Hand-over after the visit to the spraying contractor

They treat vineyards and small hillside plots for growers, fly their own machines and do their own repairs. They want an agricultural spraying quadcopter drone that one person can take out of a pickup. We expect to sell 200 a year, at a middle price: they compare offers, but a day lost in the season costs them more than a spare part.

What they need:
- 5 litres of liquid, 5 kg payload. The product label fixes 8 L/ha; they fly 4 m passes at 15 km/h.
- Empty aircraft without battery: 6 kg.
- It must run on the batteries they own: two 6-cell, 10 Ah packs in series, 44.4 V, 2.8 kg the pair, with AS150U plugs. The pair gives 120 A for a few seconds.
- One charge must cover one tank and the flight out and back: 10 minutes.
- Gusts on the slopes: full thrust at least 1.6 times the laden weight.
- For transport it must fit a box 750 x 750 mm and 650 mm high, propellers left on, packed and unpacked by hand without tools.
- Pilots sometimes drop it: a 3 g level landing with a full tank must do no damage.
- It works outdoors in rain, dust and its own spray. The tank must come off without tools for washing.
- A propeller blade or a motor must be changeable at the field edge with hand tools.
- It must hold its height over uneven crop by itself, and the pilot at the edge of the plot must see which way it is facing.

Processes and suppliers are open.

**Design reasoning**

**What the brief comes down to**

1. **Flow.** 4 m at 15 km/h covers 0.1 ha/min; at 8 L/ha that is 0.8 L/min, so a tank lasts just over 6 minutes.
2. **Weight.** I estimate 6.9 kg for the aircraft, plus 5 kg of liquid and 2.8 kg of battery: 14.7 kg or 144 N, so 36 N per rotor in hover.
3. **Landing.** 3 x 144 N over four legs is 108 N per leg.

**Rotors that make ten minutes from these packs**

4. **Propeller: 670 mm.** Ideal hover power is about 930 W; at roughly 52% overall efficiency the packs give 1,800 W, or 40 A. Using 80% of 10 Ah gives 12 minutes. A 550 mm propeller would allow shorter arms, but power rises as 1/diameter: 2,190 W and 9.7 minutes, so it loses.
5. **Plus layout, rotors 495 mm from the middle.** Neighbouring shafts are 700 mm apart, which leaves about 30 mm between tips. The side arms carry the nozzles 966 mm apart; an X with the same arms would bring them in to 683 mm.
6. **Motor: direct-drive outrunner, 100 rpm/V.** Hover needs about 1.25 N m (450 W x 0.85 / 304 rad/s, at 2,900 rpm) against 1.5 rated. Full thrust, 66 N at 3,950 rpm, needs 2.3 N m, which is also the motor's peak. Two 6900 bearings carry the shaft, and a circlip under the lower one takes the thrust.
7. **Blades: glass-filled nylon on pivots with friction washers.** A blade pulls 1,300 N at full speed. Its 25 mm eye sees 1,300 / 120 mm² = 11 MPa, and 1,300 / (8 x 8) = 20 MPa on the bush. The bush is pressed into the lower hub plate and pilots the upper one, so the M4 bolt carries none of that pull. Bending by the blade's 33 N of lift and fatigue in damp nylon are still to be worked out.

**Arms that pack with propellers and nozzles on**

8. **Fold sideways, 135°.** Folding down fails on the side arms: a nozzle tip hangs 371 mm below the arm, the joint is 243 mm out, so the drop tube would swing through the tank. Folded sideways with the blades laid back along the arms, the outermost tip is 243 + (309 + 14 + 26 + 12 − 252) x sin 45° = 320 mm from the middle.
9. **Tube: 30 x 0.8 mm, aluminium 6061.** At the outer frame clamp 66 N x 422 mm / 522 mm³ gives 53 MPa, and about 160 MPa beside the dowel hole, against a yield near 275. Fatigue at that hole isn't calculated yet. Carbon would be lighter. Aluminium is sawn and drilled in a jig, and I accept the mass if the buyer does.
10. **Joint: a lug and fork inside the barrel's outline, locked by a threaded sleeve.** Thrust bends the joint upward by 66 N x 252 mm = 16.6 N m, landing bends it downward. A latch would clamp at one place; the M38 x 1.5 sleeve clamps all round. It unscrews and slides clear, 36 mm in all, and stays on the arm. A thumb screw behind the thread stops it backing off in flight.
11. **Speed controller under each motor.** Two power leads and one signal lead then cross the fold; with the controllers in the frame it would be three motor phases and two leads for the lamp. Each controller is limited to 25 A and lies potted in a finned tub in the rotor's downwash. A coil of slack in the inner tube pays out 40 mm as the arm folds.

**A load that comes off for washing**

12. **Tank in the middle, battery on its roof.** The load sits near the aircraft's axis, and the deck above stays free for electronics. The tank holds 5.3 L to the brim and drains through a conical floor. Four 5 mm pins hold it to clamps on the legs.
13. **Screws never pierce the tank wall.** Brass inserts sit in blind pockets moulded into the roof, or in closed welded bosses.
14. **Pump on the tank's front slope.** It leaves with the tank. It is rated 3 L/min and 3.5 bar, and feeds two nozzles of 0.4 L/min. A duckbill valve in the cap lets air in.

**Legs and frame**

15. **Legs: 16 x 0.7 mm, aluminium 7075, splayed 24°.** At the socket's mouth 108 N x 169 mm / 123 mm³ = 148 MPa, against a yield near 500. The bolt and pin holes near the top lie on the neutral axis.
16. **Frame: two 1.5 mm plates, 36 mm apart.** Arm clamps and leg blocks join them, so both plates share the arm's and the leg's moments.

**Making, at 200 aircraft a year**

- Laser-cut sheet: frame plates, hub plates, tray, brackets and hangers. Bends stay simple and the sheet is 1 to 4 mm.
- Sawn tube: arms, legs, skids and drop tubes, with straight ends; arms, legs and skids are cross-drilled in jigs.
- Turned or milled aluminium: hinges, sleeves, clamps, leg sockets, motor bases and bells.
- Die-cast aluminium: motor mount and cap, parted in the clamp's face with draft both ways. Tub, fins, hood and the clamp's lower half come in one piece. 800 of each a year is few for a die.
- Injection moulding: blades, lenses, skid tees and hose rings.
- Rotational moulding: the tank, which suits a hollow body in this number. Neck, outlet and bosses are turned from the same polyethylene and spin-welded.
- Vacuum forming: the canopy, 1.3 mm ASA.
- Bought: stators, magnets, bearings, pump, nozzles, fittings, height radar, satellite and radio receivers, plugs, main fuse, straps, screws and most pins.

**Assembly and service**

1. Build each motor; fit the speed controller, lamp and gland in the mount, solder the leads, pour the potting, and screw on the motor.
2. Bond and pin the inner hinge half to its tube, join the outer half to it, and put on sleeve and stop ring. Then bond and pin the outer tube, add the hose rings and clamp on the motor unit.
3. Lay the arms in the lower clamps on their dowels; close with upper clamps, leg blocks and upper plate.
4. Bolt on the landing gear, then fit power board, flight controller and receivers, plug in the arms, and add the battery plugs with the main fuse between them.
5. Build up the tank with its pump and pin it in.
6. Connect the hoses; fit radar, arm straps, drop tubes and nozzles, then canopy and propellers.

Service: a blade comes out after two M4 bolts and the upper hub plate. A motor unit comes off with its leads after the canopy, two plugs, four clamp screws and two key screws; on the side arms the drop tube's four screws come first.

**Check against the brief**

| Target | Verdict |
|---|---|
| 5 L, 5 kg | Met: 5.3 L to the brim |
| 8 L/ha at 15 km/h | Met on flow: 2 x 0.4 L/min. The 4 m width in the downwash is to be tested |
| 6 kg empty | Missed: about 6.9 kg estimated, only partly the price of aluminium tubes and frame plates: in carbon their 0.84 kg would shrink by 0.84 x (1 − 1.6 / 2.7) = 0.34 kg. Question to the buyer before release: is 6.9 kg acceptable? If not, another 0.56 kg must come off other parts |
| Their packs | Plugs met: AS150U. Size open: ask the buyer whether the pair fits 116 mm between the strap's grooves and the height under the battery leads, which as drawn hang to about 60 mm above the middle of the tank's roof; if not, the leads must be laid higher or round the packs |
| 120 A | Met: 102 A at most |
| 10 minutes | To be tested; 12 calculated |
| Thrust 1.6 x weight | To be tested; 264 / 144 = 1.8 calculated, but not at 44.4 V: 102 A through 60 milliohms takes 6 V, and 38 V gives under 3,950 rpm. 1.6 needs 3,690 rpm: check it with the windings' resistance, and raise the rpm/V if it falls short |
| 750 x 750 x 650 mm, by hand | Met: about 640 x 630 x 566 mm, propellers on; one person lifts about 6.9 kg |
| 3 g landing | To be tested; the legs are calculated, the skids, the nylon tees and the plates are not, and must be before release |
| Rain, dust, spray | To be tested; the deck's plugs rely on the canopy, which is open below, and the rotor yokes are blackened mild steel: boards and yokes need a protective coating |
| Tank off without tools | Met: pump coupling, one push-in hose, four pins, after the battery is off |
| Blade or motor with hand tools | To be tested: the screws need only hand tools, but a new pair of blades, matched by weight, must run smoothly without balancing, and a new motor's leads must be drawn through the arm |
| Height hold, visible heading | To be tested; radar on the left legs, a lamp on each arm. All four lamps are alike and shine outward, so each must get its own colour |
| Middle price | Not costed; parts and tooling must be priced for 200 a year |

Trade-offs I keep:
- The joint doesn't hold a folded arm, which could swing and strike or pinch the carrier. So a hook-and-loop strap on the next arm's inner tube goes round the folded arm's motor mount and pulls it against the fold's stop. For flight the strap is wound up on its tube, 28 mm short of the propeller's circle. Left open it could reach a blade, so the pilot must press it shut before take-off. This hazard stays open until the strap gets a keeper or comes off for flight.
- The sleeve's grip depends on the hand that tightens it; the preload needed against 16.6 N m must be worked out, and the joint's stiffness at full thrust is to be tested.
- The motors have no torque in reserve at full thrust, and a low battery will reduce it.
- The controllers limit the current, but not in a short ahead of them, which can start a fire. So an 80 A slow fuse sits in the link between the two battery plugs, where the current of such a short must pass. It carries 1.35 x 80 = 108 A for a minute, against 102 A at full thrust; a 60 A fuse would run at 1.7 times its rating. If packs and leads have 60 milliohms together, which I assume, a shorted arm lead draws 44.4 / 0.06 = 740 A, nine times the rating. Whether the fuse then blows before the lead burns is to be tested with the contractor's packs. If it blows in flight, the aircraft falls.
- An inner arm tube can only be changed with the upper plate off.

The fuse and the arm straps must be tested before release.

design.py (build123d, millimetres) builds the pieces and their assembly, and ends with product, the parts list, where each made piece names the folder of its shop programs. Its other words: bodies: what moves as one, the first standing still; joins: how the copies of a body hold; joints: a tree, each at 0 in the pose drawn; stops: copies that meet at the end of a range; cables: drawn only; order: each copy with the way it comes from, and how far; show: about six seconds of the product at work; carries: the load of its use; yearly: how many are made in a year; spec: the ratings, loads, sizes and flows of such a product; drives: what moves each axis; tools: tool points with their payload; balances: it walks, flies, swims or balances. Part 1 of 5:

FILE: design.py
"""Folding 5-litre crop-spraying quadcopter, plus layout. The front arm points to -y."""

import functools
import math

from build123d import *


# ---- Layout. An arm's own frame has x outward along the tube, y toward the side it folds to, z up.
ARM_Z = 455  # tube axes above the floor
MOTOR_R = 495
HINGE_R = 243
ARMS = ("right", "rear", "left", "front")  # 90 degrees apart, anticlockwise from +x
SPIN = (-1, 1, -1, 1)  # 1: anticlockwise from above
PROP_ANGLE = (91, 86, 95, 86)
BLADE_SET = (0, 0, 0, 0, 0, 0, -6, 6)
SPRAY_ARMS = (0, 2)
M3_CLEAR, M4_CLEAR, M25_CLEAR = 3.4, 4.5, 2.9
DRAFT = 1.5

# ---- Centre frame
PLATE_T = 1.5
PLATE_GAP = 36
LOWER_Z = ARM_Z - PLATE_GAP / 2 - PLATE_T
UPPER_Z = ARM_Z + PLATE_GAP / 2
DECK_Z = UPPER_Z + PLATE_T
LOWER_QUARTER = [(101, 54), (96, 59), (52, 59), (28, 79)]
UPPER_QUARTER = [(101, 51), (52, 100)]
PLATE_CORNER_R = 4
CABLE_WINDOW = (46, 41, 20)  # the pump's and the radar's cable pass here, in grommets
LOWER_WINDOWS = [(57, 0, 18), (0, 57, 18), CABLE_WINDOW, (89, 0, 14)]  # x, y, diameter; mirrored both ways
UPPER_WINDOWS = [(57, 0, 18), (0, 57, 18), (44, 79, 12)]
CENTRE_HOLE_D, WIRE_HOLE_D, WIRE_HOLE_XY, DECK_GROMMET_BORE = 25, 25, 54, 19  # an XT60 plug passes
CLAMP_AT = (41, 73)
CLAMP_W, CLAMP_T, CLAMP_BOLT_Y, CLAMP_SPLIT, CLAMP_CORNER = 46, 7, 19, 0.3, 1
DOWEL_D, DOWEL_L, DOWEL_HOLE_D = 3, 6, 2.98  # stands in each arm's outer lower clamp, and sets the arm's length and the rotor's axis
LEG_BOLT_X = (74, 96)
BLOCK_W, BLOCK_T, BLOCK_WINDOW, BLOCK_WINDOW_R = 31, 6, (13, 24), 3.5  # takes a leg's moment, 20 N m in a 3 g landing, into both plates

# ---- Canopy: the sizes are those of a sharp-edged core, which the skin clothes at CANOPY_EDGE
CANOPY_Z = 450
CANOPY_HALF, CANOPY_FLAT, CANOPY_DRAFT = 104, 52, 3
CANOPY_EDGE, CANOPY_WALL = 3, 1.3
SKIRT_H, SPINE_H = 39, 113
SPINE_HALF_FOOT, SPINE_HALF_TOP = 61, 54.5
NOSE_FOOT, NOSE_TOP_Y, NOSE_R = (-110, 31), -32, 75
SHOULDER_X, SHOULDER_H, SHOULDER_FRONT_Y, SHOULDER_FOOT_Y = 50, 90, -14, -58
NOTCH_D = 34
CANOPY_SCREW_Y, CANOPY_SCREW_Z = 30, 461
BRACKET_T, BRACKET_R, BRACKET_X0, BRACKET_HALF, TAB_W, TAB_L = 1.5, 1.5, 90, 53, 16, 19
CLINCH_HOLE, CANOPY_WASHER_T, CANOPY_WASHER_SQUEEZE = 4.2, 1, 0.15
DOWN = 90 - CANOPY_DRAFT
SKIRT_X = CANOPY_HALF + (CANOPY_EDGE - CANOPY_WALL) / math.sin(math.radians(DOWN)) - (CANOPY_SCREW_Z - CANOPY_Z) / math.tan(math.radians(DOWN))  # inside, at the screws
TAB_RUN = (DECK_Z - BRACKET_R + (BRACKET_R + BRACKET_T) * math.cos(math.radians(DOWN)) - CANOPY_SCREW_Z) / math.sin(math.radians(DOWN))  # from the bend to the screw
BRACKET_X1 = SKIRT_X - TAB_RUN * math.cos(math.radians(DOWN)) - (BRACKET_R + BRACKET_T) * math.sin(math.radians(DOWN))

# ---- Arm tube and folding joint; x from the joint's face
TUBE_D, TUBE_WALL, TUBE_L = 30, 0.8, 198
TUBE_SEAT_D, TUBE_START, TUBE_PIN_AT, TUBE_KEY_AT, KEY_HOLE_D = 30.1, 11, 27, 28, 3.1
TUBE_DOWEL_AT = HINGE_R - TUBE_START - CLAMP_AT[1]
CROSS_PIN_D, CROSS_PIN_END, CROSS_PIN_HEAD_D, CROSS_PIN_PLAY = 4.03, 16.7, 5.6, 0.1  # its head stops in a countersink, and both ends lie just under the sleeve's way
BARREL_D, NOSE_D, SLEEVE_THREAD, SLEEVE_PITCH = 34, 36, 38, 1.5
INNER_END, COLLAR_AT, OUTER_END, SHOULDER_AT = -43, -21, 57, 8.5
CROSS_PIN_SINK_D = CROSS_PIN_HEAD_D + BARREL_D - 2 * CROSS_PIN_END
GROOVE_AT, GROOVE_W, GROOVE_D = -14.5, 4, 35.7  # the thread's relief, which also takes the thumb screw's tip
SEAL_AT, SEAL_W, SEAL_GROOVE_D, SEAL_CORD = 12.5, 2, 36.7, 1.5  # a greased O-ring in the sleeve's lip, squeezed 10% on the barrel, keeps the unscrewed sleeve where it is put
SEAL_LEAD_ANGLE, SEAL_LEAD_DEPTH = 20, 0.4  # the ring goes on over a cone that starts inside its bore (ISO 3601-2), and climbs out of the stop ring's groove on the same slope
SEAL_LEAD_SLOPE = math.tan(math.radians(SEAL_LEAD_ANGLE))
FOLD = 135
PIN_Y, PIN_D, LUG_R, LUG_FILLET = 12, 4, 4.5, 5.2
LUG_W, FORK_GAP, FORK_W, FORK_DEPTH, FORK_FROM, FORK_R = 9.8, 10, 20, 7.6, 1.5, 3.2
FORK_HOLE_D, LUG_HOLE_D = PIN_D - 0.02, PIN_D + 0.03  # the pin is tight in the fork and turns in the lug
INNER_CUTS, OUTER_CUTS = [(LUG_W / 2, 30), (-30, -LUG_W / 2)], [(FORK_W / 2, 30), (-FORK_GAP / 2, FORK_GAP / 2), (-30, -FORK_W / 2)]
WIRE_BORE_D, WIRE_BORE_Y = 19, -5.5
LINER_D, LINER_BORE, LINER_L, LINER_EDGE = WIRE_BORE_D - 0.1, 17, TUBE_START - 0.3, 0.6  # lines the bore of each half for the leads, and lets an XT60 plug through
TUBE_BUSH_BORE, TUBE_BUSH_L, TUBE_BUSH_LIP = 25, 8, 1.5  # covers the tube's sawn end in the frame
SLACK_SPAN, SLACK_R, SLACK_TURNS = (184, 55), 9.5, 3  # the leads lie coiled in the inner tube with 90 mm to spare, and pay out 40 mm as the arm folds
ARM_LEAD_D, SIGNAL_LEAD_D, POWER_LANE, SIGNAL_LANE = 3.5, 2.5, (-6, 2.2), (-9.5, 0)  # y and z in the hinge
BRAID_D, BRAID_Y, BRAID_REACH = 9, -7, 50  # a braided sleeve binds the leads past hinge and cross pins, so that they slide back as one
THUMB_AT, THUMB_DIP, THUMB_L, THUMB_TURNS = -12.3, 45, 6, 4  # the knob on the sleeve screws down behind the thread and keeps the sleeve from backing off; four turns free it
SLEEVE_D, SLEEVE_FROM, SLEEVE_TO = 43, -16, 18.5
STOP_RING_AT, STOP_WIRE, STOP_GROOVE_W = 55, 1, 1.1  # keeps the unscrewed sleeve on the outer half
STOP_GROOVE_D, STOP_GROOVE_START, STOP_GROOVE_END = BARREL_D - STOP_WIRE, STOP_RING_AT - STOP_GROOVE_W / 2, STOP_RING_AT + STOP_GROOVE_W / 2
SLEEVE_TRAVEL = STOP_RING_AT - STOP_WIRE / 2 - SLEEVE_TO
SLEEVE_MOUTH_D, SLEEVE_BORE_D, SLEEVE_LIP_D = 38.3, 36.4, 34.2
FLUTES, FLUTE_D, FLUTE_DEPTH = 12, 12, 0.5
# Outlines of turned pieces are (radius, place along the axis).
INNER_HALF_OUT = [(BARREL_D / 2 - 0.5, INNER_END), (BARREL_D / 2, INNER_END + 0.5), (BARREL_D / 2, COLLAR_AT), (SLEEVE_THREAD / 2 - 0.5, COLLAR_AT), (SLEEVE_THREAD / 2, COLLAR_AT + 0.5)]
INNER_HALF_NOSE = [(SLEEVE_THREAD / 2, -2), (NOSE_D / 2, -1), (NOSE_D / 2, LUG_R)]
INNER_HALF_IN = [(TUBE_SEAT_D / 2 + 0.5, INNER_END), (TUBE_SEAT_D / 2, INNER_END + 0.5), (TUBE_SEAT_D / 2, -TUBE_START), (0, -TUBE_START)]
OUTER_HALF_OUT = [(BARREL_D / 2 - SEAL_LEAD_DEPTH, OUTER_END), (BARREL_D / 2, OUTER_END - SEAL_LEAD_DEPTH / SEAL_LEAD_SLOPE), (BARREL_D / 2, SHOULDER_AT), (NOSE_D / 2, SHOULDER_AT), (NOSE_D / 2, -LUG_R)]
OUTER_HALF_IN = [(TUBE_SEAT_D / 2 + 0.5, OUTER_END), (TUBE_SEAT_D / 2, OUTER_END - 0.5), (TUBE_SEAT_D / 2, TUBE_START), (0, TUBE_START)]
STOP_GROOVE_RAMP = [(STOP_GROOVE_D / 2, STOP_GROOVE_START), (STOP_GROOVE_D / 2 + STOP_WIRE, STOP_GROOVE_START - STOP_WIRE / SEAL_LEAD_SLOPE)]  # the stop ring bears on the other, square flank
SLEEVE_OUT = [(SLEEVE_D / 2 - 0.8, SLEEVE_FROM), (SLEEVE_D / 2, SLEEVE_FROM + 0.8), (SLEEVE_D / 2, SLEEVE_TO - 2), (SLEEVE_D / 2 - 2, SLEEVE_TO)]
SLEEVE_THREAD_SPAN, SLEEVE_RELIEF_W = (-10, 0), 3

# ---- Motor mount; origin on the motor's axis at the tube's height
MOTOR_D = 75
TUB_WALL, TUB_TOP, TUB_BOTTOM, SPLIT = 1.8, 5, -16, 0.3
TUB_FLOOR = TUB_BOTTOM + TUB_WALL
NECK_D, NECK_END, SEAT_END, CAP_END = 34.4, -96, -41, -38.2
BAND_D, BAND_W = 36.4, 4
FLANGE_HALF, FLANGE_T, FLARE = 20, 2.4, [(-58, 20), (-40, 23), (-24, 28)]
PAD_HALF, PAD_SPAN, PAD_LOWER_T, PAD_UPPER_T, NECK_SCREW_X, NECK_SCREW_Y = 22.5, (-87, -67), 6, 4, (-82, -72), 19
NECK_SCREWS = [(x, y) for x in NECK_SCREW_X for y in (-NECK_SCREW_Y, NECK_SCREW_Y)]
RIB_X, RIB_T, RIB_H = (-94, -89.5, -63, -58.5, -54, -49.5, -45), 2, 9
FIN_PITCH, FIN_T, FIN_H, FINS = 5, 1.8, 3, 13
HOOD_END, HOOD_HALF, LAMP_WALL_X, LAMP_HALF, WINDOW_TOP = 46, 23, 39, 16.5, -5
LENS_T, LENS_SCREW = 2, (41.5, 19.7)
BOSS_D, BOSS_BOTTOM = 6.6, -22
MOTOR_SCREW_R, PILLAR_R, PILLAR_BORE, ESC_SCREW_Y, ESC_LIFT = 31.5, 5.5, 6, 27, 1.2
GLAND_Z, GLAND_D, GLAND_FLANGE_D, GLAND_FLANGE_T, GLAND_END = -7, 10, 13, 1.5, -35.5  # the only way into the tub
GLAND_LANES = [(2.1, -1.4), (-2.1, -1.4), (0, 2.3)]  # y and z of the red, the black and the throttle lead
POTTING_TOP, DRAIN_ANGLE, DRAIN_D = -6, 110, 3  # the speed controller and its solder joints lie under silicone; the tub drains above it
DROP_X, DROP_SCREW_R = -12, 16
LAMP_WIRE_Z, LAMP_WIRE_D = -8, 3
KEY_SCREW_X = HINGE_R + TUBE_START + TUBE_L - TUBE_KEY_AT - MOTOR_R
KEY_BOSS_Z = 19  # a screw over the clamp and one under it key it to the tube

# ---- Motor: 24 slots, 28 poles, stator 68 x 12
BASE_TOP, PILOT_D, PILOT_Z, RECESS_D, RECESS_Z = 9.5, 52.4, 3.5, 49, 7
TOWER_D, STATOR_BORE, STATOR_Z, STATOR_H, STATOR_D, TOWER_TOP = 28, 26, 17, 12, 68, 33
SLOTS, POLES, AIR_GAP, CORE_R, TOOTH_W = 24, 28, 0.4, 22, 2.6
BEARING_ID, BEARING_OD, BEARING_W, TOWER_BORE = 10, 22, 6, 19  # bearing 6900
BEARING_SEAT = BEARING_OD - 0.01  # M7
PHASE_HOLE_R, PHASE_HOLE_D, PHASE_ANGLES = 21.5, 4, (200, 180, 160)  # across the tub from the pads, so that the motor lifts off on its leads
YOKE_ID, YOKE_Z0, YOKE_Z1, YOKE_EDGE = 71.8, 10.5, 36.5, 0.3  # the yoke's wall carries the magnets' flux from pole to pole
YOKE_PLAY = 0.05  # filled with retaining compound: 520 mm2 of bond for 2.3 N m
WAVE_H = 0.8  # the bearings' wave washer as fitted; free, it stands 1.23 high
BELL_HUB_Z, BELL_HUB_D, BELL_WEB_Z, BELL_TOP, BELL_BOSS_Z, BELL_BOSS_D = TOWER_TOP + WAVE_H, 17, 39.2, 41, 45, 32
BELL_BORE, PRESS, SHAFT_HEAD_D, SHAFT_HEAD_H, SHAFT_END = 12, 0.04, 14.95, 2, 4
CLIP_T, CLIP_GROOVE_D, CLIP_GROOVE_W = 1, 9.6, 1.1
BASE_UNDER = [(PILOT_D / 2 - 0.4, PILOT_Z), (PILOT_D / 2, PILOT_Z + 0.4), (PILOT_D / 2, TUB_TOP), (MOTOR_D / 2 - 0.4, TUB_TOP), (MOTOR_D / 2, TUB_TOP + 0.4)]
BASE_OVER = [(STATOR_BORE / 2 - 0.5, TOWER_TOP), (STATOR_BORE / 2, TOWER_TOP - 0.5), (STATOR_BORE / 2, STATOR_Z), (TOWER_D / 2, STATOR_Z), (TOWER_D / 2, BASE_TOP + 1), (TOWER_D / 2 + 1, BASE_TOP), (MOTOR_D / 2 - 0.4, BASE_TOP), (MOTOR_D / 2, BASE_TOP - 0.4)]
BASE_LOWER_BORE = [(RECESS_D / 2, PILOT_Z), (RECESS_D / 2, RECESS_Z), (BEARING_SEAT / 2 + 0.4, RECESS_Z), (BEARING_SEAT / 2, RECESS_Z + 0.4), (BEARING_SEAT / 2, RECESS_Z + BEARING_W), (TOWER_BORE / 2, RECESS_Z + BEARING_W)]
BASE_UPPER_BORE = [(BEARING_SEAT / 2 + 0.4, TOWER_TOP), (BEARING_SEAT / 2, TOWER_TOP - 0.4), (BEARING_SEAT / 2, TOWER_TOP - BEARING_W), (TOWER_BORE / 2, TOWER_TOP - BEARING_W)]
BELL_OVER = [(BELL_BOSS_D / 2, BELL_BOSS_Z), (BELL_BOSS_D / 2 + 4, BELL_TOP), (MOTOR_D / 2 - 5, BELL_TOP), (MOTOR_D / 2, BELL_TOP - 2.8)]
BELL_MOUTH = [(BELL_BORE / 2 + 0.5, BELL_BOSS_Z), (BELL_BORE / 2, BELL_BOSS_Z - 0.5)]
BELL_SPIGOT = [(YOKE_ID / 2 - 0.4, BELL_HUB_Z), ((YOKE_ID - YOKE_PLAY) / 2, BELL_HUB_Z + 0.4), ((YOKE_ID - YOKE_PLAY) / 2, YOKE_Z1), (MOTOR_D / 2, YOKE_Z1)]
BELL_RECESS_D, SHAFT_BORE, SHAFT_BORE_DEPTH = 67, 6, 36
SHAFT_OUT = [(BEARING_ID / 2 - 0.5, SHAFT_END), (BEARING_ID / 2, SHAFT_END + 0.5), (BEARING_ID / 2, BELL_HUB_Z + 0.2), (BELL_BORE / 2 - 0.4, BELL_HUB_Z + 0.2), ((BELL_BORE + PRESS) / 2, BELL_HUB_Z + 1),
             ((BELL_BORE + PRESS) / 2, BELL_BOSS_Z), (SHAFT_HEAD_D / 2, BELL_BOSS_Z), (SHAFT_HEAD_D / 2, BELL_BOSS_Z + SHAFT_HEAD_H - 0.5), (SHAFT_HEAD_D / 2 - 0.5, BELL_BOSS_Z + SHAFT_HEAD_H)]

# ---- Folding propeller, 670 across: 35 N at 2,900 rpm in a loaded hover, 66 N at 3,950
# A blade pulls 1,300 N at full speed. The two of a rotor are paired by weight to 0.05 g, and the rotor is balanced with them.
PIVOT_R, HUB_SCREW_R, HUB_END_R, HUB_MID_R, HUB_T, HUB_TOP_T = 26, 11.5, 9, 16.5, 4, 3
HUB_PILOT_D = 15
LATTICE = [(0, 0, 8), (HUB_SCREW_R / math.sqrt(2), HUB_SCREW_R / math.sqrt(2), 6.5), (0, 11, 4.5), (11.5, 0, 5), (17.5, 4.5, 4)]  # x, y, diameter; mirrored both ways
ROOT_T, ROOT_R = 8, 12.5
TONGUE_T, ROOT_TONGUE = 6, [(0, 9), (26, 2)]
ROOT_GROOVE_R, ROOT_GROOVE_DEPTH = (7.5, 9.5), 1.8  # cores the eye on both sides, under the washers
WASHER_T, WASHER_D, SHIM_T = 0.5, 18, 0.3
DISC_D, DISC_BORE, DISC_T, DISC_H = 16, 8.2, 0.4, 0.65  # two disc springs, each 0.9 high when free, press the root with 130 N over half of their travel
BUSH_D, BUSH_SPIGOT_D, BUSH_PLAY, BUSH_EDGE = 8, 6, 0.05, 0.3  # the bush is pressed into the hub and pilots the hub top, so that its screw bears no pull of the blade
BUSH_FLANGE_D, BUSH_FLANGE_T, BUSH_SPIGOT_L, BUSH_TAP_DEPTH = 11, 1.2, HUB_TOP_T - 0.2, 9
BUSH_L = ROOT_T + 2 * WASHER_T + SHIM_T + 2 * DISC_H
BUSH_TOP, BUSH_FOOT = BUSH_L + BUSH_SPIGOT_L, -HUB_T - BUSH_FLANGE_T
BUSH_OUT = [((BUSH_SPIGOT_D - BUSH_PLAY) / 2 - BUSH_EDGE, BUSH_TOP), ((BUSH_SPIGOT_D - BUSH_PLAY) / 2, BUSH_TOP - BUSH_EDGE), ((BUSH_SPIGOT_D - BUSH_PLAY) / 2, BUSH_L), ((BUSH_D - BUSH_PLAY) / 2 - 0.15, BUSH_L),
            ((BUSH_D - BUSH_PLAY) / 2, BUSH_L - 0.15), ((BUSH_D - BUSH_PLAY) / 2, 0), ((BUSH_D + PRESS) / 2, -BUSH_EDGE), ((BUSH_D + PRESS) / 2, -HUB_T), (BUSH_FLANGE_D / 2, -HUB_T), (BUSH_FLANGE_D / 2, BUSH_FOOT)]
BLADE_Z = BELL_BOSS_Z + HUB_T + WASHER_T + ROOT_T / 2
HUB_TOP_Z = BELL_BOSS_Z + HUB_T + BUSH_L
BLADE_EDGE, CAMBER = 0.8, 0.035
# from the pivot, leading edge, trailing edge, thickness, pitch in degrees, rise
BLADE_ROWS = [(4, 8.5, -8.5, 4.4, 0, 0), (14, 10, -11, 4.4, 5, 0), (26, 14, -19, 4.4, 14, 0), (40, 19, -31, 4.4, 19, 0), (54, 22, -37, 4.4, 21, 0), (72, 23, -37, 4.4, 20, 0), (100, 23, -34, 4.2, 17, 0),
              (135, 22, -30, 3.8, 14, 0), (175, 20, -26, 3.4, 12, 0), (215, 18, -21, 3, 10, 0), (250, 16, -17, 2.5, 8.5, 0), (278, 14, -14, 2.1, 7.5, 0), (297, 13, -12, 1.8, 7, 0), (309, 3, -14, 4.2, 7, 6.5)]
BLADE_STATIONS = 26
TIP_EDGE, TIP_TRIM = 3.2, 0.2  # the upturned tip is steep, so its sizes along z are larger for the same wall; it ends in a flat just over its middle line

# ---- Landing gear. A leg's own frame has z up the leg and x outward.
SKID_X, SKID_D, SKID_L, FOAM_D, FOAM_L, FOAM_EDGE = 278, 14, 504, 34, 152, 4
LEG_Y, LEG_SPLAY, LEG_D, LEG_L, GEAR_WALL = 48, 24, 16, 432, 0.7
SPLAY_SIN, SPLAY_COS = math.sin(math.radians(LEG_SPLAY)), math.cos(math.radians(LEG_SPLAY))
LEG_RUN = (LOWER_Z - FOAM_D / 2) / SPLAY_COS  # from the lower plate to the skid's axis
LEG_TOP_X = SKID_X - LEG_RUN * SPLAY_SIN
SOCKET_W, SOCKET_HEEL, SOCKET_HEEL_T, SOCKET_HEAD, SOCKET_D, SOCKET_L, SOCKET_FLOOR, SOCKET_BOLT = 22, -23, 8, 14, 21, 42, 16, 31
SOCKET_LEDGE, SOCKET_TAP_DEPTHS, SOCKET_FLAT, SOCKET_SPOT_D = 14, (20, 12.5), 10, 10
TEE_RING_D, TEE_RING_L, TEE_SOCKET_D, TEE_H, TEE_BOLT_Z, TEE_BOSS_D, TEE_BOSS_HALF = 19.5, 26, 21.5, 36, 25, 7.5, 12.5
TEE_NECK_SPAN, TEE_NECK_D, TEE_FILLET, TEE_BOSS_FILLET = (3, 14), 15.5, 1.5, 0.8  # the socket narrows on an arc into the ring; the blend is half a wall
TEE_FLOOR, GEAR_PLAY = LEG_RUN - SOCKET_FLOOR - LEG_L, 0.1
LEG_CLAMP_D, LEG_CLAMP_L, LEG_LUG_AT, LEG_LUG_W, LEG_LUG_END = 22, 11, 20, 9, 25
LEG_EAR_W, LEG_EAR_END, LEG_SLIT, LEG_PINCH_AT, LEG_FILLET, LOCK_PIN_D, LOCK_HOLE_D = 11, 19, 3.2, 15.5, 3.2, 5, 5.2
LEG_CLAMP_BORE, LEAD_IN, LOCK_SINK_D = LEG_D + GEAR_PLAY / 2, 0.5, 7.6
CLAMP_PIN_D, CLAMP_PIN_L = 3, 24  # sets the height and the turn of each of the tank's clamps
TANK_CLAMP_RUN, RADAR_CLAMP_RUN = 158, 321  # down the leg
EAR_PLAY, LOCK_GRIP, LOCK_SLOT = 0.5, 12, 6.4  # the slot takes up the moulded tank's width

# ---- Height radar on the left legs; x inward from its bolts
RADAR_T, RADAR_BEND_R, RADAR_EAR_W, RADAR_EAR_H = 1.5, 1.5, 10, 11
RADAR_HALF = LEG_Y + LEG_LUG_W / 2 - RADAR_BEND_R
RADAR_QUARTER = [(26, RADAR_HALF), (69, 12)]
RADAR_WINDOW = [(4, 10), (59, 10), (23, RADAR_HALF - 7), (4, RADAR_HALF - 7)]
RADAR_BOX, RADAR_AT = (60, 56, 22), (39, 27)
RADAR_SCREWS = [(16, 5), (62, 5), (16, RADAR_HALF - 3.5)]

# ---- Tank: the sizes are those of a sharp-edged core, which the wall clothes at TANK_EDGE
TANK_HALF, TANK_FLAT, TANK_TOP, TANK_KNEE, TANK_BOTTOM, TANK_FOOT = 115, 52, 325, 266, 174, 26
TANK_EDGE, TANK_WALL = 7, 2.5
TANK_ROOF, TANK_SIDE, TANK_SOLE = TANK_TOP + TANK_EDGE, TANK_HALF + TANK_EDGE, TANK_BOTTOM - TANK_EDGE
SPOUT_TURN, SPOUT_TILT, SPOUT_R, SPOUT_Z = 45, 24, 160, 314  # the filler's seat: bearing, tilt, radius, height
SPOUT_NOSE, SPOUT_ROOT, SPOUT_KNEE, SPOUT_FOOT_Z, SPOUT_FOOT_SCALE, SPOUT_FOOT_R = 41, (108, 43), 284, 186, 0.35, 18
SEAT_TURN, SEAT_SHIFT = 20, -7  # the battery's seat lies askew on the roof
STRAP_GROOVE_AT, STRAP_GROOVE_W, STRAP_GROOVE_DEPTH, STRAP_GROOVE_R = 66, 16, 10, 3
PAD_SIZE, PAD_AT, PAD_Y = (42, 98, 2), 27, -44  # hook and loop: 41 cm2 under each pack bear about 200 N in pull and 300 N in shear
STRAP_Y, STRAP_W, STRAP_T, STRAP_LAYERS = 20, 25, 1.5, 3  # a cinch strap goes over both packs, from a loop in one groove to a loop in the other; it lies folded on the roof
LOOP_HOLES, LOOP_SLOT, LOOP_W, LOOP_FOOT_T, LOOP_BAR_D, LOOP_BAR_Z = 42, 6, 9, 2, 3.5, 5.5  # the slots take up the moulded tank's scatter
ROOF_INSERTS = [(-87, -17), (-76, -48), (-104, -48), (76, 32), (84, 4), (108, 0)]
INSERT_D, INSERT_L, POCKET_DEPTH, POCKET_WALL = 5, 8, 9.5, 2  # brass inserts are melted into blind pockets, so that no screw's hole goes through the wall; those of the roof are moulded
TANK_BOSS_D, TANK_BOSS_FLANGE_D, TANK_BOSS_H = 11, 16, 2  # where the mould can't draw a pocket, a closed boss is spin-welded in
TANK_BOSS_END = TANK_BOSS_H - POCKET_DEPTH - TANK_WALL
TANK_BOSS_OUT = [(TANK_BOSS_D / 2 - 1, TANK_BOSS_END), (TANK_BOSS_D / 2, TANK_BOSS_END + 1), (TANK_BOSS_D / 2, 0), (TANK_BOSS_FLANGE_D / 2, 0), (TANK_BOSS_FLANGE_D / 2, TANK_BOSS_H)]
BAY_HALF, BAY_DEPTH, BAY_TOP, BAY_END_Y, BAY_R = 44, 8, 296, -68, 3  # the pump lies in a bay of the front
FILLER_HOLE_D, FILLER_FLANGE_D, FILLER_THREAD, FILLER_PITCH, FILLER_BORE, FILLER_H, STRAINER_D = 66, 78, 72, 3, 61, 27, 65  # 5.3 L to the brim
FILLER_THREAD_FROM, FILLER_RELIEF_D = FILLER_H - 13, 67.5
FILLER_OUT = [(FILLER_THREAD / 2 - 2, FILLER_H), (FILLER_THREAD / 2, FILLER_H - 2), (FILLER_THREAD / 2, 3), (FILLER_FLANGE_D / 2, 3)]
FILLER_SPIGOT = [(FILLER_HOLE_D / 2 - 0.5, -TANK_WALL), (FILLER_HOLE_D / 2, -TANK_WALL + 0.5), (FILLER_HOLE_D / 2, 0), (FILLER_FLANGE_D / 2, 0)]
FILLER_IN = [(STRAINER_D / 2 + 0.2, FILLER_H), (STRAINER_D / 2 + 0.2, FILLER_H - 1), (FILLER_BORE / 2, FILLER_H - 1), (FILLER_BORE / 2, -TANK_WALL)]
GASKET_T, GASKET_D, GASKET_BORE, GASKET_SQUEEZE = 2, 72.6, 58, 0.3
CAP_D, CAP_H, CAP_ROOF, CAP_SCALLOPS, CAP_SCALLOP_D, CAP_SCALLOP_DEPTH = 88, 20, 4, 12, 20, 2
CAP_Z = FILLER_H + GASKET_T - GASKET_SQUEEZE + CAP_ROOF - CAP_H
CAP_RIB, CAP_HUB_D, CAP_RIM_D, CAP_RECESS, CAP_RECESS_R = 4, 20, 76, 1.5, 3.2
VENT_D, VENT_BORE, VENT_BILL = 6, 3, 10  # a duckbill valve in the cap lets air in as the pump draws, and shuts against the liquid
CAP_RELIEF_D, CAP_RELIEF_W, CAP_EDGE = 72.4, 6, 1.5
OUTLET_HOLE_D, OUTLET_D, OUTLET_GRIP_D, OUTLET_STEP, OUTLET_L, SUMP_D, SUMP_DEPTH = 36, 50, 44, 15, 37, 30, 26
OUTLET_FLUTES, OUTLET_FLUTE_D, OUTLET_FLUTE_DEPTH = 12, 10, 1.2
G14_D, G14_PITCH = 13.16, 1.337  # G1/4 pipe thread
OUTLET_OUT = [(OUTLET_GRIP_D / 2 - 2, -OUTLET_L), (OUTLET_GRIP_D / 2, 2 - OUTLET_L), (OUTLET_GRIP_D / 2, -OUTLET_STEP), (OUTLET_D / 2 - 2, -OUTLET_STEP), (OUTLET_D / 2, 2 - OUTLET_STEP)]
OUTLET_SPIGOT = [(OUTLET_HOLE_D / 2 - 0.5, TANK_WALL), (OUTLET_HOLE_D / 2, TANK_WALL - 0.5), (OUTLET_HOLE_D / 2, 0), (OUTLET_D / 2, 0)]
ELBOW_TURN = 235
BLEED_AT, BLEED_HOLE_D, BLEED_BORE, BLEED_BEAD, BLEED_STEM_D, GROMMET_LIP = (98, -30), 12, 8, 0.7, 8.6, 2  # the stem squeezes its grommet by 15%
HANGER_T, HANGER_R, HANGER_TOP, HANGER_BOTTOM, HANGER_LIP, HANGER_LIP_HALF = 2, 2, 28, -5.3, 18, 35  # y from the locking pins
HANGER_WING_HALF = 52  # the lip's wings come up under the legs' lugs when the holes are in line
HANGER_EAR_ROOT, HANGER_EAR_R, HANGER_SCREWS = (-5, 11), 5, [(x, y) for x in (-25, 25) for y in (3, 22)]
HANGER_HALF = LEG_Y - LEG_LUG_W / 2 - EAR_PLAY - HANGER_T - HANGER_R
LOCK_X = LEG_TOP_X + TANK_CLAMP_RUN * SPLAY_SIN - LEG_LUG_AT * SPLAY_COS
LOCK_Z = LOWER_Z - TANK_CLAMP_RUN * SPLAY_COS - LEG_LUG_AT * SPLAY_SIN

# ---- Pump. Its frame lies on the tank's front slope: x to the left, y down the slope from the knee, z outward.
SLOPE = math.degrees(math.atan2(TANK_KNEE - TANK_BOTTOM, TANK_HALF - TANK_FOOT))
PUMP_PLATE_T, PUMP_PLATE_W, PUMP_PLATE_SPAN, PUMP_PLATE_R = 2, 76, (-14, 62), 6
PUMP_WINDOW_D, PUMP_SINK_D = 30, 5.5
PUMP_PLATE_SCREWS = [(x, y) for x in (-32, 32) for y in (18, 38)]
PUMP_SCREWS = [(x, y) for x in (-14, 14) for y in (0, 50)]
PUMP_AXIS, PUMP_MOTOR_D, PUMP_MOTOR_SPAN, PUMP_HEAD_END, PUMP_HEAD_W, PUMP_PORT = 29, 50, (-36, 24), 66, 46, (52, 32)
PUMP_CLIP_X, PUMP_LEAD_Y, COUPLING_X, COUPLING_L = 34, -25, 26, 43  # the lead's coupling lets the tank come off

# ---- Spray lines
RING_D, RING_W, EYE_AT, EYE_BORE, EYE_D, WAIST_W, WAIST_SLIT, RING_SCREW_AT = 35, 7, 34, 13, 18, 7, 2, 21.8
RING_INNER_R, RING_OUTER_R, TEE_RING_SPACING = 159, 342, 20
DROP_D, DROP_L, DROP_FLANGE_D, DROP_FLANGE_T, DROP_SOCKET_D, DROP_SOCKET_L, DROP_SEAT = 18, 250, 39, 3, 21, 60, 22
DROP_CHAMBER_D, DROP_SLOT_W, DROP_SLOT_SPAN, DROP_BEND_R = 14, 7, (13, 34), 18  # the spray hose runs unbroken through this slot and down the tube; it slides, so that its end can be drawn out
NOZZLE_PORT_D, NOZZLE_PORT_L, PUSH_IN_DEPTH = 12, 14, 12  # the nozzle's push-in port for 6 mm tube
DROP_OUT = [(DROP_SOCKET_D / 2 - 0.5, -DROP_SOCKET_L), (DROP_SOCKET_D / 2, 0.5 - DROP_SOCKET_L), (DROP_SOCKET_D / 2, -DROP_FLANGE_T), (DROP_FLANGE_D / 2 - 0.4, -DROP_FLANGE_T), (DROP_FLANGE_D / 2, 0.4 - DROP_FLANGE_T)]
DROP_IN = [(DROP_D / 2 + 0.35, -DROP_SOCKET_L), (DROP_D / 2 + 0.05, 0.3 - DROP_SOCKET_L), (DROP_D / 2 + 0.05, DROP_SEAT - DROP_SOCKET_L), (DROP_CHAMBER_D / 2, DROP_SEAT - DROP_SOCKET_L)]
NOZZLE_SCREW, NOZZLE_EARS = (14, 9), 10
BAYONET, BAYONET_Z = (20, 4, 3), -36  # the two lugs that the cap locks on
NOZZLE_Z = BOSS_BOTTOM - DROP_SOCKET_L + DROP_SEAT - DROP_L
CHECK_VALVE_X, BRANCH_AT, BRANCH_LEAN, BRANCH_SPREAD = 82, (178, -6, 338), 18, 0.35
SUCTION_D, PRESSURE_D, SPRAY_D = 10, 8, 6  # hoses
BATTERY_PLUG_RUNS, BATTERY_PLUG_OUT, BATTERY_PLUG_SIZE, BATTERY_PIN_X = (44, 88), 27, (29, 14), 7.5
BATTERY_LEAD_D, BATTERY_LANE = 6.5, 5.5  # 8 AWG silicone wire
TIE_W, TIE_T, TIE_LEAD_D, PUMP_TIE_RUN, RADAR_TIE_RUNS = 3.6, 1, 4, 128, (128, 260)
FUSE_SIZE, FUSE_LANE, FUSE_BORE, FUSE_BEHIND = (17, 32, 38), 8, 9, 72  # the main fuse hangs in the link between the battery plugs
ARM_STRAP_AT, ARM_STRAP_W, ARM_STRAP_L = 122, 20, 400  # ties the arm that folds toward its tube; in flight it is wound up on the inner tube, outside the propellers' circles
ARM_STRAP_D = math.sqrt(TUBE_D ** 2 + 4 * ARM_STRAP_L * STRAP_T / math.pi)

# ---- Electronics
BOARD_T, BOARD_HOLE = 1.6, 3.2
POWER_HALF, POWER_CUT, POWER_HOLES, POWER_LIFT, TRAY_LIFT = (48, 58), (17, 22), (24, 52), 10, 15
POWER_Z = DECK_Z + POWER_LIFT
POWER_TOP = POWER_Z + BOARD_T
XT60_AT, XT60_PITCH, XT60_HOLE, XT30_AT, XT30_PITCH, XT30_HOLE = (40, 21), 7.2, 4.5, (-40, 0), 5, 1.8
BATTERY_PAD_Y, BATTERY_PAD_HOLE, SENSE_PLUG_AT = 6.5, 4.4, (0, -54.5)
TRAY_T, TRAY_HALF, TRAY_SPAN, TRAY_WINDOW_D, TRAY_WINDOW_AT, TRAY_HEAD_HOLE_D = 1.5, 29, (-57, 78), 14, (10, 40), 7
TRAY_Z = POWER_TOP + TRAY_LIFT
CASE_SIZE, CASE_WALL, CASE_CORNER_R, CASE_HOLES, CASE_BOSS_R, CASE_POCKET_R = (44, 66, 15), 1.5, 4, (16.5, 27.5), 3, 2.7
CASE_BASE_T, CASE_SPACER, CASE_WINDOW, CASE_PAD = 1, 3, (24, 11), (36, 44, 3)
CASE_TAP_DEPTH, CASE_EDGE = 6.5, 0.4
USB_Y, SOUNDER_Y, SIDE_WINDOW_W = 7, -14.5, 13  # the service port, USB-C, is on the right, the sounder on the left
CASE_Z = TRAY_Z + TRAY_T + CASE_PAD[2]
FLIGHT_Z, FLIGHT_SIZE, FLIGHT_CORNER_R, FLIGHT_HOLE = CASE_BASE_T + CASE_SPACER, (40, 62), 3, 2.7
HEADER_SIZE = (22, 9.6, 5)  # JST PHD, 2 x 10
GNSS_Y, GNSS_MAST, GNSS_D, GNSS_H, GNSS_HOLES = 70, 30, 50, 12, (-10, 2)  # two masts, off centre, give the compass its heading
THROTTLE_COUPLING_AT, THROTTLE_COUPLING_SIZE = (29, 62), (18, 6.5, 5)
RECEIVER_Y, RECEIVER_SIZE = -81, (26, 30, 11)
ESC_D, ESC_NOTCH_D, THERMAL_PAD_D, THERMAL_PAD_T = 69, 12, 46, 1.5  # the pad is squeezed to ESC_LIFT
ESC_Z = TUB_FLOOR + ESC_LIFT
ESC_POWER_PADS, ESC_SIGNAL_PAD, ESC_LAMP_PAD = (-28, 5), (-21, -14.2), (30, 0)
ESC_PHASE_PADS = [(23, -12), (23, 0), (23, 12)]
ESC_PARTS_H, ESC_BULK_AT, ESC_BULK_D, ESC_COIL_AT, ESC_COIL_SIZE = 2.7, (9.9, 25), 10.2, (5.5, -20.6), (6.2, 6.2, 4.7)  # two capacitors and a coil stand above the other parts

LOW = (Align.CENTER, Align.CENTER, Align.MIN)
HIGH = (Align.CENTER, Align.CENTER, Align.MAX)
ALONG_X, ALONG_Y = (0, 90, 0), (-90, 0, 0)
FLIP = Rot(180, 0, 0)


def half_section(points, axis="Z"):
    """The half section of a round piece, from (radius, place) points."""
    return Face(Wire.make_polygon([(r, 0, a) if axis == "Z" else (a, r, 0) for r, a in points]))


def both_ways(quarter):
    """An outline that is symmetric about both axes, from its first quarter."""
    half = [*quarter, *((-x, y) for x, y in reversed(quarter))]
    return [*half, *((-x, -y) for x, y in half)]


def four(x, y):
    return sorted({(x * i, y * j) for i in (1, -1) for j in (1, -1)})


def polar(radius, angle):
    return radius * math.cos(math.radians(angle)), radius * math.sin(math.radians(angle))


def diagonals(radius, x=0):
    return [(x + a, b) for a, b in (polar(radius, 45 + 90 * k) for k in range(4))]


def pear(large, small, distance):
    """Two circles and the tangents between them; the small one lies on +x."""
    lean = math.degrees(math.acos((large - small) / distance))
    (a, b), (c, d) = polar(large, lean), polar(small, lean)
    with BuildSketch() as outline:
        Polygon((a, -b), (distance + c, -d), (distance + c, d), (a, b), align=None)
        Circle(large)
        with Locations((distance, 0)):
            Circle(small)
    return outline.sketch


def facing(origin, out):
    return Plane(origin, z_dir=out).location


def lead_in(d, size=LEAD_IN):
    """What a chamfer takes from the mouth of a bore; the mouth is at z = 0 and looks along +z."""
    return Solid.make_cone(d / 2, d / 2 + size, size, Plane.XY.offset(-size))


def bend_section(plane, radius, t, angle=90):
    """A sheet's bend in section: it starts on the plane's origin along x, and turns toward y."""
    with BuildSketch(plane) as bend:
        with Locations((0, radius + t)):
            Circle(radius + t)
            Circle(radius, mode=Mode.SUBTRACT)
            Polygon((0, 0), (0, -20), polar(20, angle - 90), align=None, mode=Mode.INTERSECT)
    return bend.sketch


# ======== Centre frame
FRAME_BOLTS = [p for r in CLAMP_AT for p in (*four(r, CLAMP_BOLT_Y), *four(CLAMP_BOLT_Y, r))] + [p for x in LEG_BOLT_X for p in four(x, LEG_Y)]


def plate_outline(quarter, windows):
    with BuildSketch() as plate:
        Polygon(*both_ways(quarter), align=None)
        fillet(plate.vertices(), PLATE_CORNER_R)
        Circle(CENTRE_HOLE_D / 2, mode=Mode.SUBTRACT)
        for x, y, d in windows:
            with Locations(*four(x, y)):
                Circle(d / 2, mode=Mode.SUBTRACT)
        with Locations(*FRAME_BOLTS):
            Circle(M3_CLEAR / 2, mode=Mode.SUBTRACT)
    return plate.sketch


def make_lower_plate():
    with BuildPart() as plate:
        extrude(plate_outline(LOWER_QUARTER, LOWER_WINDOWS), PLATE_T)
    return plate.part


def make_upper_plate():
    with BuildPart() as plate:
        extrude(plate_outline(UPPER_QUARTER, [*UPPER_WINDOWS, (WIRE_HOLE_XY, WIRE_HOLE_XY, WIRE_HOLE_D)]), PLATE_T)
        with Locations(*four(*POWER_HOLES)):
            Hole(M3_CLEAR / 2)
    return plate.part


def arm_clamp_outline():
    with BuildSketch() as side:
        with Locations((0, CLAMP_SPLIT)):
            Rectangle(CLAMP_W, PLATE_GAP / 2 - CLAMP_SPLIT, align=(Align.CENTER, Align.MIN))
        chamfer(side.vertices().group_by(Axis.Y)[-1], CLAMP_CORNER)
        Circle(TUBE_D / 2, mode=Mode.SUBTRACT)
    return side.sketch


def make_arm_clamp():
    """Half of a tube clamp: the tube lies along z, the plate at +y."""
    with BuildPart() as clamp:
        extrude(arm_clamp_outline(), CLAMP_T / 2, both=True)
        with Locations(Plane.XZ), Locations(*four(CLAMP_BOLT_Y, 0)):
            Hole(M3_CLEAR / 2, PLATE_GAP)
        with Locations(Plane.XZ):
            Hole(DOWEL_HOLE_D / 2, PLATE_GAP)
    return clamp.part


def leg_block_outline():
    with BuildSketch() as side:
        Rectangle(BLOCK_W, PLATE_GAP)
        chamfer(side.vertices(), CLAMP_CORNER)
        RectangleRounded(*BLOCK_WINDOW, BLOCK_WINDOW_R, mode=Mode.SUBTRACT)
    return side.sketch


def make_leg_block():
    """Stands between the plates over a leg; its bolts run along y."""
    with BuildPart() as block:
        extrude(leg_block_outline(), BLOCK_T / 2, both=True)
        with Locations(Plane.XZ), Locations(*four((LEG_BOLT_X[1] - LEG_BOLT_X[0]) / 2, 0)):
            Hole(M3_CLEAR / 2, PLATE_GAP)
    return block.part


@functools.cache
def canopy_core():
    """Skirt, spine and two shoulders, sharp-edged; it reaches below the rim."""
    below, lean = 10, math.tan(math.radians(CANOPY_DRAFT))
    half, flat = CANOPY_HALF + below * lean, CANOPY_FLAT + below * lean * math.tan(math.pi / 8)
    with BuildPart() as core:
        with BuildSketch(Plane.XY.offset(-below)):
            Polygon(*both_ways([(half, flat), (flat, half)]), align=None)
        extrude(amount=SPINE_H + below, taper=CANOPY_DRAFT)
        with BuildPart(mode=Mode.INTERSECT):
            with Locations((0, 0, SKIRT_H)):
                Box(3 * half, 3 * half, SPINE_H, align=HIGH)
            with BuildPart():
                with BuildSketch(Plane.YZ) as side:
                    Polygon(NOSE_FOOT, (NOSE_TOP_Y, SPINE_H), (2 * half, SPINE_H), (2 * half, NOSE_FOOT[1]), align=None)
                    fillet(side.vertices().sort_by_distance((NOSE_TOP_Y, SPINE_H))[0], NOSE_R)
                extrude(amount=half, both=True)
                with BuildSketch(Plane.XZ):
                    Polygon((-SPINE_HALF_FOOT, 0), (SPINE_HALF_FOOT, 0), (SPINE_HALF_TOP, SPINE_H + 5), (-SPINE_HALF_TOP, SPINE_H + 5), align=None)
                extrude(amount=2 * half, both=True, mode=Mode.INTERSECT)
            x, y = CANOPY_HALF - SKIRT_H * lean - 0.3, CANOPY_FLAT - 1
            shoulder = [(x, -y, SKIRT_H), (x, y, SKIRT_H), (SHOULDER_X, x + 1, SKIRT_H), (SHOULDER_X, SHOULDER_FOOT_Y, SKIRT_H), (SHOULDER_X, SHOULDER_FRONT_Y, SHOULDER_H), (SHOULDER_X, x - 1, SHOULDER_H)]
            for side in (1, -1):
                ConvexPolyhedron([(side * a, b, c) for a, b, c in shoulder], align=Align.NONE)
    return core.part


def canopy_screw_places():
    """On the skirt's inner face, z pointing out."""
    out = Vector(math.sin(math.radians(DOWN)), 0, math.cos(math.radians(DOWN)))
    return [Rot(0, 0, turn) * Plane((SKIRT_X, y, CANOPY_SCREW_Z), x_dir=(0, 1, 0), z_dir=out).location for turn in (0, 180) for y in (-CANOPY_SCREW_Y, CANOPY_SCREW_Y)]


def make_canopy():
    outside, inside = offset(canopy_core(), CANOPY_EDGE, mode=Mode.PRIVATE), offset(canopy_core(), CANOPY_EDGE - CANOPY_WALL, mode=Mode.PRIVATE)
    with BuildPart() as canopy:
        add(outside)
        add(inside, mode=Mode.SUBTRACT)
        split(bisect_by=Plane.XY)
        with Locations(Location((0, 0, ARM_Z - CANOPY_Z), ALONG_X), Location((0, 0, ARM_Z - CANOPY_Z), ALONG_Y)):  # notches for the arms
            Cylinder(NOTCH_D / 2, 3 * CANOPY_HALF, mode=Mode.SUBTRACT)
        with Locations(*[Pos(0, 0, -CANOPY_Z) * place for place in canopy_screw_places()]):
            Cylinder(M3_CLEAR / 2, 10, mode=Mode.SUBTRACT)
    return canopy.part


def bracket_strip():
    with BuildSketch() as strip:
        with Locations((BRACKET_X0, 0)):
            RectangleRounded(BRACKET_X1 - BRACKET_X0, 2 * BRACKET_HALF, 2, align=(Align.MIN, Align.CENTER))
        with Locations(*[(LEG_BOLT_X[1], y) for y in (-LEG_Y, LEG_Y)]):
            Circle(M3_CLEAR / 2, mode=Mode.SUBTRACT)
    return strip.sketch


def bracket_tab():
    """About its hole, with the bend at +y."""
    with BuildSketch() as tab:
        with Locations((0, TAB_RUN)):
            Rectangle(TAB_W, TAB_L, align=(Align.CENTER, Align.MAX))
        fillet(tab.vertices().group_by(Axis.Y)[0], 3)
        Circle(CLINCH_HOLE / 2, mode=Mode.SUBTRACT)
    return tab.sketch


def make_canopy_bracket():
    """Lies on the upper plate; two tabs turn down inside the canopy's skirt."""
    with BuildPart() as bracket:
        extrude(bracket_strip(), BRACKET_T)
        for place in canopy_screw_places()[:2]:
            bend = Plane((BRACKET_X1, place.position.Y, BRACKET_T), x_dir=(1, 0, 0), z_dir=(0, 1, 0))
            extrude(bend_section(bend, BRACKET_R, BRACKET_T, DOWN), TAB_W / 2, both=True)
            extrude(Pos(0, 0, -DECK_Z) * place * bracket_tab(), -BRACKET_T)
    return bracket.part


# ======== Arms
def make_arm_tube():
    """From the hinge end along +x."""
    with BuildPart() as tube:
        with BuildSketch(Plane.YZ):
            Circle(TUBE_D / 2)
            Circle(TUBE_D / 2 - TUBE_WALL, mode=Mode.SUBTRACT)
        extrude(amount=TUBE_L)
        with Locations((TUBE_PIN_AT, 0, 0)):
            Cylinder((PIN_D + CROSS_PIN_PLAY) / 2, 2 * TUBE_D, mode=Mode.SUBTRACT)
        with Locations((TUBE_L - TUBE_KEY_AT, 0, 0)):  # the motor mount's key screws
            Cylinder(KEY_HOLE_D / 2, 2 * TUBE_D, mode=Mode.SUBTRACT)
        with Locations((TUBE_DOWEL_AT, 0, 0)):  # the frame's dowel
            Cylinder(KEY_HOLE_D / 2, TUBE_D, align=LOW, mode=Mode.SUBTRACT)
    return tube.part


def knuckle_plan(way):
    """A hinge half from above, its body toward way * x: the joint's face, the lug round the pin, and the bevel that stops the fold."""
    bevel = polar(30, 90 - way * FOLD / 2)
    with BuildSketch() as plan:
        Polygon((0, -30), (0, PIN_Y), (bevel[0], PIN_Y + bevel[1]), (way * 70, PIN_Y + bevel[1]), (way * 70, -30), align=None)
        with Locations((0, PIN_Y)):
            Circle(LUG_R)
        fillet(plan.vertices().sort_by_distance((0, PIN_Y))[:2], LUG_FILLET)
    return plan.sketch


def fork_cut(z0, z1):
    """Seen along the arm: room for the other half's lugs."""
    with BuildSketch(Plane.YZ) as cut:
        with Locations((FORK_FROM, z0)):
            RectangleRounded(30, z1 - z0, FORK_R, align=(Align.MIN, Align.MIN))
    return cut.sketch


THUMB_WAY = Vector(0, -math.cos(math.radians(THUMB_DIP)), -math.sin(math.radians(THUMB_DIP)))


def make_inner_hinge():
    with BuildPart() as half:
        revolve(half_section([*INNER_HALF_OUT, *INNER_HALF_NOSE, (0, LUG_R), *INNER_HALF_IN[::-1]], "X"), Axis.X)
        revolve(half_section([(GROOVE_D / 2, GROOVE_AT), (30, GROOVE_AT), (30, GROOVE_AT + GROOVE_W), (GROOVE_D / 2, GROOVE_AT + GROOVE_W)], "X"), Axis.X, mode=Mode.SUBTRACT)
        extrude(knuckle_plan(-1), 30, both=True, mode=Mode.INTERSECT)
        for z0, z1 in INNER_CUTS:
            extrude(fork_cut(z0, z1), FORK_DEPTH, both=True, mode=Mode.SUBTRACT)
        with Locations(Location((0, WIRE_BORE_Y, 0), ALONG_X)):
            Cylinder(WIRE_BORE_D / 2, 3 * TUBE_START, mode=Mode.SUBTRACT)
        with Locations((0, PIN_Y, 0)):  # turns on the pin
            Cylinder(LUG_HOLE_D / 2, 50, mode=Mode.SUBTRACT)
        with Locations((-TUBE_START - TUBE_PIN_AT, 0, BARREL_D / 2)):
            CounterSinkHole(PIN_D / 2, CROSS_PIN_SINK_D / 2, counter_sink_angle=90)
    return half.part

def make_outer_hinge():
    with BuildPart() as half:
        revolve(half_section([*OUTER_HALF_OUT, (0, -LUG_R), *OUTER_HALF_IN[::-1]], "X"), Axis.X)
        revolve(half_section([*STOP_GROOVE_RAMP, (STOP_GROOVE_RAMP[-1][0], STOP_GROOVE_END), (STOP_GROOVE_D / 2, STOP_GROOVE_END)], "X"), Axis.X, mode=Mode.SUBTRACT)
        extrude(knuckle_plan(1), 30, both=True, mode=Mode.INTERSECT)
        for z0, z1 in OUTER_CUTS:
            extrude(fork_cut(z0, z1), FORK_DEPTH, both=True, mode=Mode.SUBTRACT)
        with Locations(Location((0, WIRE_BORE_Y, 0), ALONG_X)):
            Cylinder(WIRE_BORE_D / 2, 3 * TUBE_START, mode=Mode.SUBTRACT)
        with Locations((0, PIN_Y, 0)):
            Cylinder(FORK_HOLE_D / 2, 50, mode=Mode.SUBTRACT)
        with Locations((TUBE_START + TUBE_PIN_AT, 0, BARREL_D / 2)):
            CounterSinkHole(PIN_D / 2, CROSS_PIN_SINK_D / 2, counter_sink_angle=90)
    return half.part


CROSS_PIN_OUT = [(CROSS_PIN_D / 2 - 0.2, -CROSS_PIN_END), (CROSS_PIN_D / 2, 0.3 - CROSS_PIN_END), (CROSS_PIN_D / 2, CROSS_PIN_END - (CROSS_PIN_HEAD_D - CROSS_PIN_D) / 2), (CROSS_PIN_HEAD_D / 2, CROSS_PIN_END)]
LINER_IN = [(LINER_BORE / 2 + LINER_EDGE, 0), (LINER_BORE / 2, 2 * LINER_EDGE), (LINER_BORE / 2, LINER_L - 2 * LINER_EDGE), (LINER_BORE / 2 + LINER_EDGE, LINER_L)]


def make_cross_pin():
    with BuildPart() as pin:
        revolve(half_section([(0, -CROSS_PIN_END), *CROSS_PIN_OUT, (0, CROSS_PIN_END)]), Axis.Z)
    return pin.part


def make_lead_liner():
    """Both mouths are flared, and tumbled round."""
    with BuildPart() as liner:
        revolve(half_section([(LINER_D / 2, 0), (LINER_D / 2, LINER_L), *LINER_IN[::-1]]), Axis.Z)
    return liner.part


def sleeve_bore(thread_d):
    start, end = SLEEVE_THREAD_SPAN
    return [(SLEEVE_MOUTH_D / 2 + 0.4, SLEEVE_FROM), (SLEEVE_MOUTH_D / 2, SLEEVE_FROM + 0.6), (SLEEVE_MOUTH_D / 2, start), (thread_d / 2, start), (thread_d / 2, end),
            (SLEEVE_BORE_D / 2, end), (SLEEVE_BORE_D / 2, SHOULDER_AT), (SLEEVE_LIP_D / 2, SHOULDER_AT), (SLEEVE_LIP_D / 2, SLEEVE_TO)]


def make_lock_sleeve():
    end = SLEEVE_THREAD_SPAN[1]
    with BuildPart() as sleeve:
        revolve(half_section([*SLEEVE_OUT, *sleeve_bore(SLEEVE_THREAD)[::-1]], "X"), Axis.X)
        with Locations(Location((end, 0, 0), ALONG_X)):  # the thread's relief
            Cylinder(SLEEVE_MOUTH_D / 2, SLEEVE_RELIEF_W, align=LOW, mode=Mode.SUBTRACT)
        with Locations(Location((SEAL_AT, 0, 0), ALONG_X)):
            Cylinder(SEAL_GROOVE_D / 2, SEAL_W, align=LOW, mode=Mode.SUBTRACT)
        with BuildSketch(Plane.YZ):
            with PolarLocations(SLEEVE_D / 2 + FLUTE_D / 2 - FLUTE_DEPTH, FLUTES):
                Circle(FLUTE_D / 2)
        extrude(amount=20, both=True, mode=Mode.SUBTRACT)
        with Locations(Plane((THUMB_AT, 0, 0), z_dir=THUMB_WAY)):
            Cylinder(3 / 2, SLEEVE_D, align=LOW, mode=Mode.SUBTRACT)
    return sleeve.part


# ======== Motor mount
def half_round(d, x0, x1, way):
    """Half a bar along x, on the side way * z of the tube's axis; its ends have draft."""
    with BuildPart() as bar:
        with Locations(Location(((x0 + x1) / 2, 0, 0), ALONG_X)):
            Cylinder(d / 2, x1 - x0 + 2)
        with BuildSketch(Plane.XY.offset(way * SPLIT)):
            with Locations(((x0 + x1) / 2, 0)):
                Rectangle(x1 - x0, 2 * d)
        extrude(amount=way * d, taper=DRAFT, mode=Mode.INTERSECT)
    return bar.part


def neck_shell(way, end, pad_t):
    """One half of the tube clamp with its end band, flange, screw pads, ribs and the key screw's boss."""
    face = Plane.XY.offset(way * SPLIT)
    with BuildPart() as neck:
        add([half_round(NECK_D, NECK_END, end, way), half_round(BAND_D, NECK_END, NECK_END + BAND_W, way)])
        with Locations(Plane((KEY_SCREW_X, 0, way * KEY_BOSS_Z), z_dir=(0, 0, -way))):
            Cone(3.5, 3.7, 3, align=LOW)
        with BuildSketch(face):
            with Locations((NECK_END + 0.5, 0)):
                Rectangle(end - NECK_END - 1, 2 * FLANGE_HALF, align=(Align.MIN, Align.CENTER))
        extrude(amount=way * FLANGE_T, taper=2)
        with BuildSketch(face):
            with Locations((sum(PAD_SPAN) / 2, 0)):
                RectangleRounded(PAD_SPAN[1] - PAD_SPAN[0], 2 * PAD_HALF + 1, 3)
        extrude(amount=way * (pad_t - SPLIT), taper=2)
        with BuildSketch(face):
            with Locations(*[(x, 0) for x in RIB_X]):
                Rectangle(RIB_T, 2 * PAD_HALF)
        extrude(amount=way * RIB_H, taper=2)
    return neck.part


@functools.cache
def mount_hollows():
    """What the die's upper half forms (the tub), and what its lower half forms (the lamp's room and the screws' wells)."""
    with BuildPart() as tub:
        with BuildSketch(Plane.XY.offset(TUB_FLOOR)):
            Circle(MOTOR_D / 2 - TUB_WALL - 0.5)
        extrude(amount=30, taper=-DRAFT)
        with BuildSketch(Plane.XY.offset(TUB_FLOOR)):
            with PolarLocations(MOTOR_SCREW_R + PILLAR_R, 4, 45):  # pillars for the motor, which also centre it
                SlotCenterToCenter(2 * PILLAR_R, 2 * PILLAR_R)
        extrude(amount=TUB_TOP - TUB_FLOOR, taper=1, mode=Mode.SUBTRACT)
        with Locations(*[(x, y, TUB_FLOOR) for x, y in four(0, ESC_SCREW_Y)]):
            Cylinder(BOSS_D / 2, ESC_LIFT, align=LOW, mode=Mode.SUBTRACT)
    with BuildPart() as lamp:
        with BuildSketch(Plane.XY.offset(TUB_TOP - TUB_WALL)):
            with Locations((LAMP_WALL_X, 0)):
                Rectangle(HOOD_END - TUB_WALL - LAMP_WALL_X, 2 * LAMP_HALF - 1, align=(Align.MIN, Align.CENTER))
        extrude(amount=-25, taper=-1)
        with BuildSketch(Plane.XY.offset(WINDOW_TOP)):
            with Locations((HOOD_END, 0)):
                Rectangle(10, 2 * LAMP_HALF - 2)
        extrude(amount=-17, taper=-1)
        with BuildSketch():  # wells for the motor's screws
            with Locations(*diagonals(MOTOR_SCREW_R)):
                Circle(PILLAR_BORE / 2)
        extrude(amount=TUB_BOTTOM - 1, taper=-2)
    return tub.part, lamp.part


def tube_seat(way):
    return half_round(TUBE_D, NECK_END - 5, SEAT_END, way)
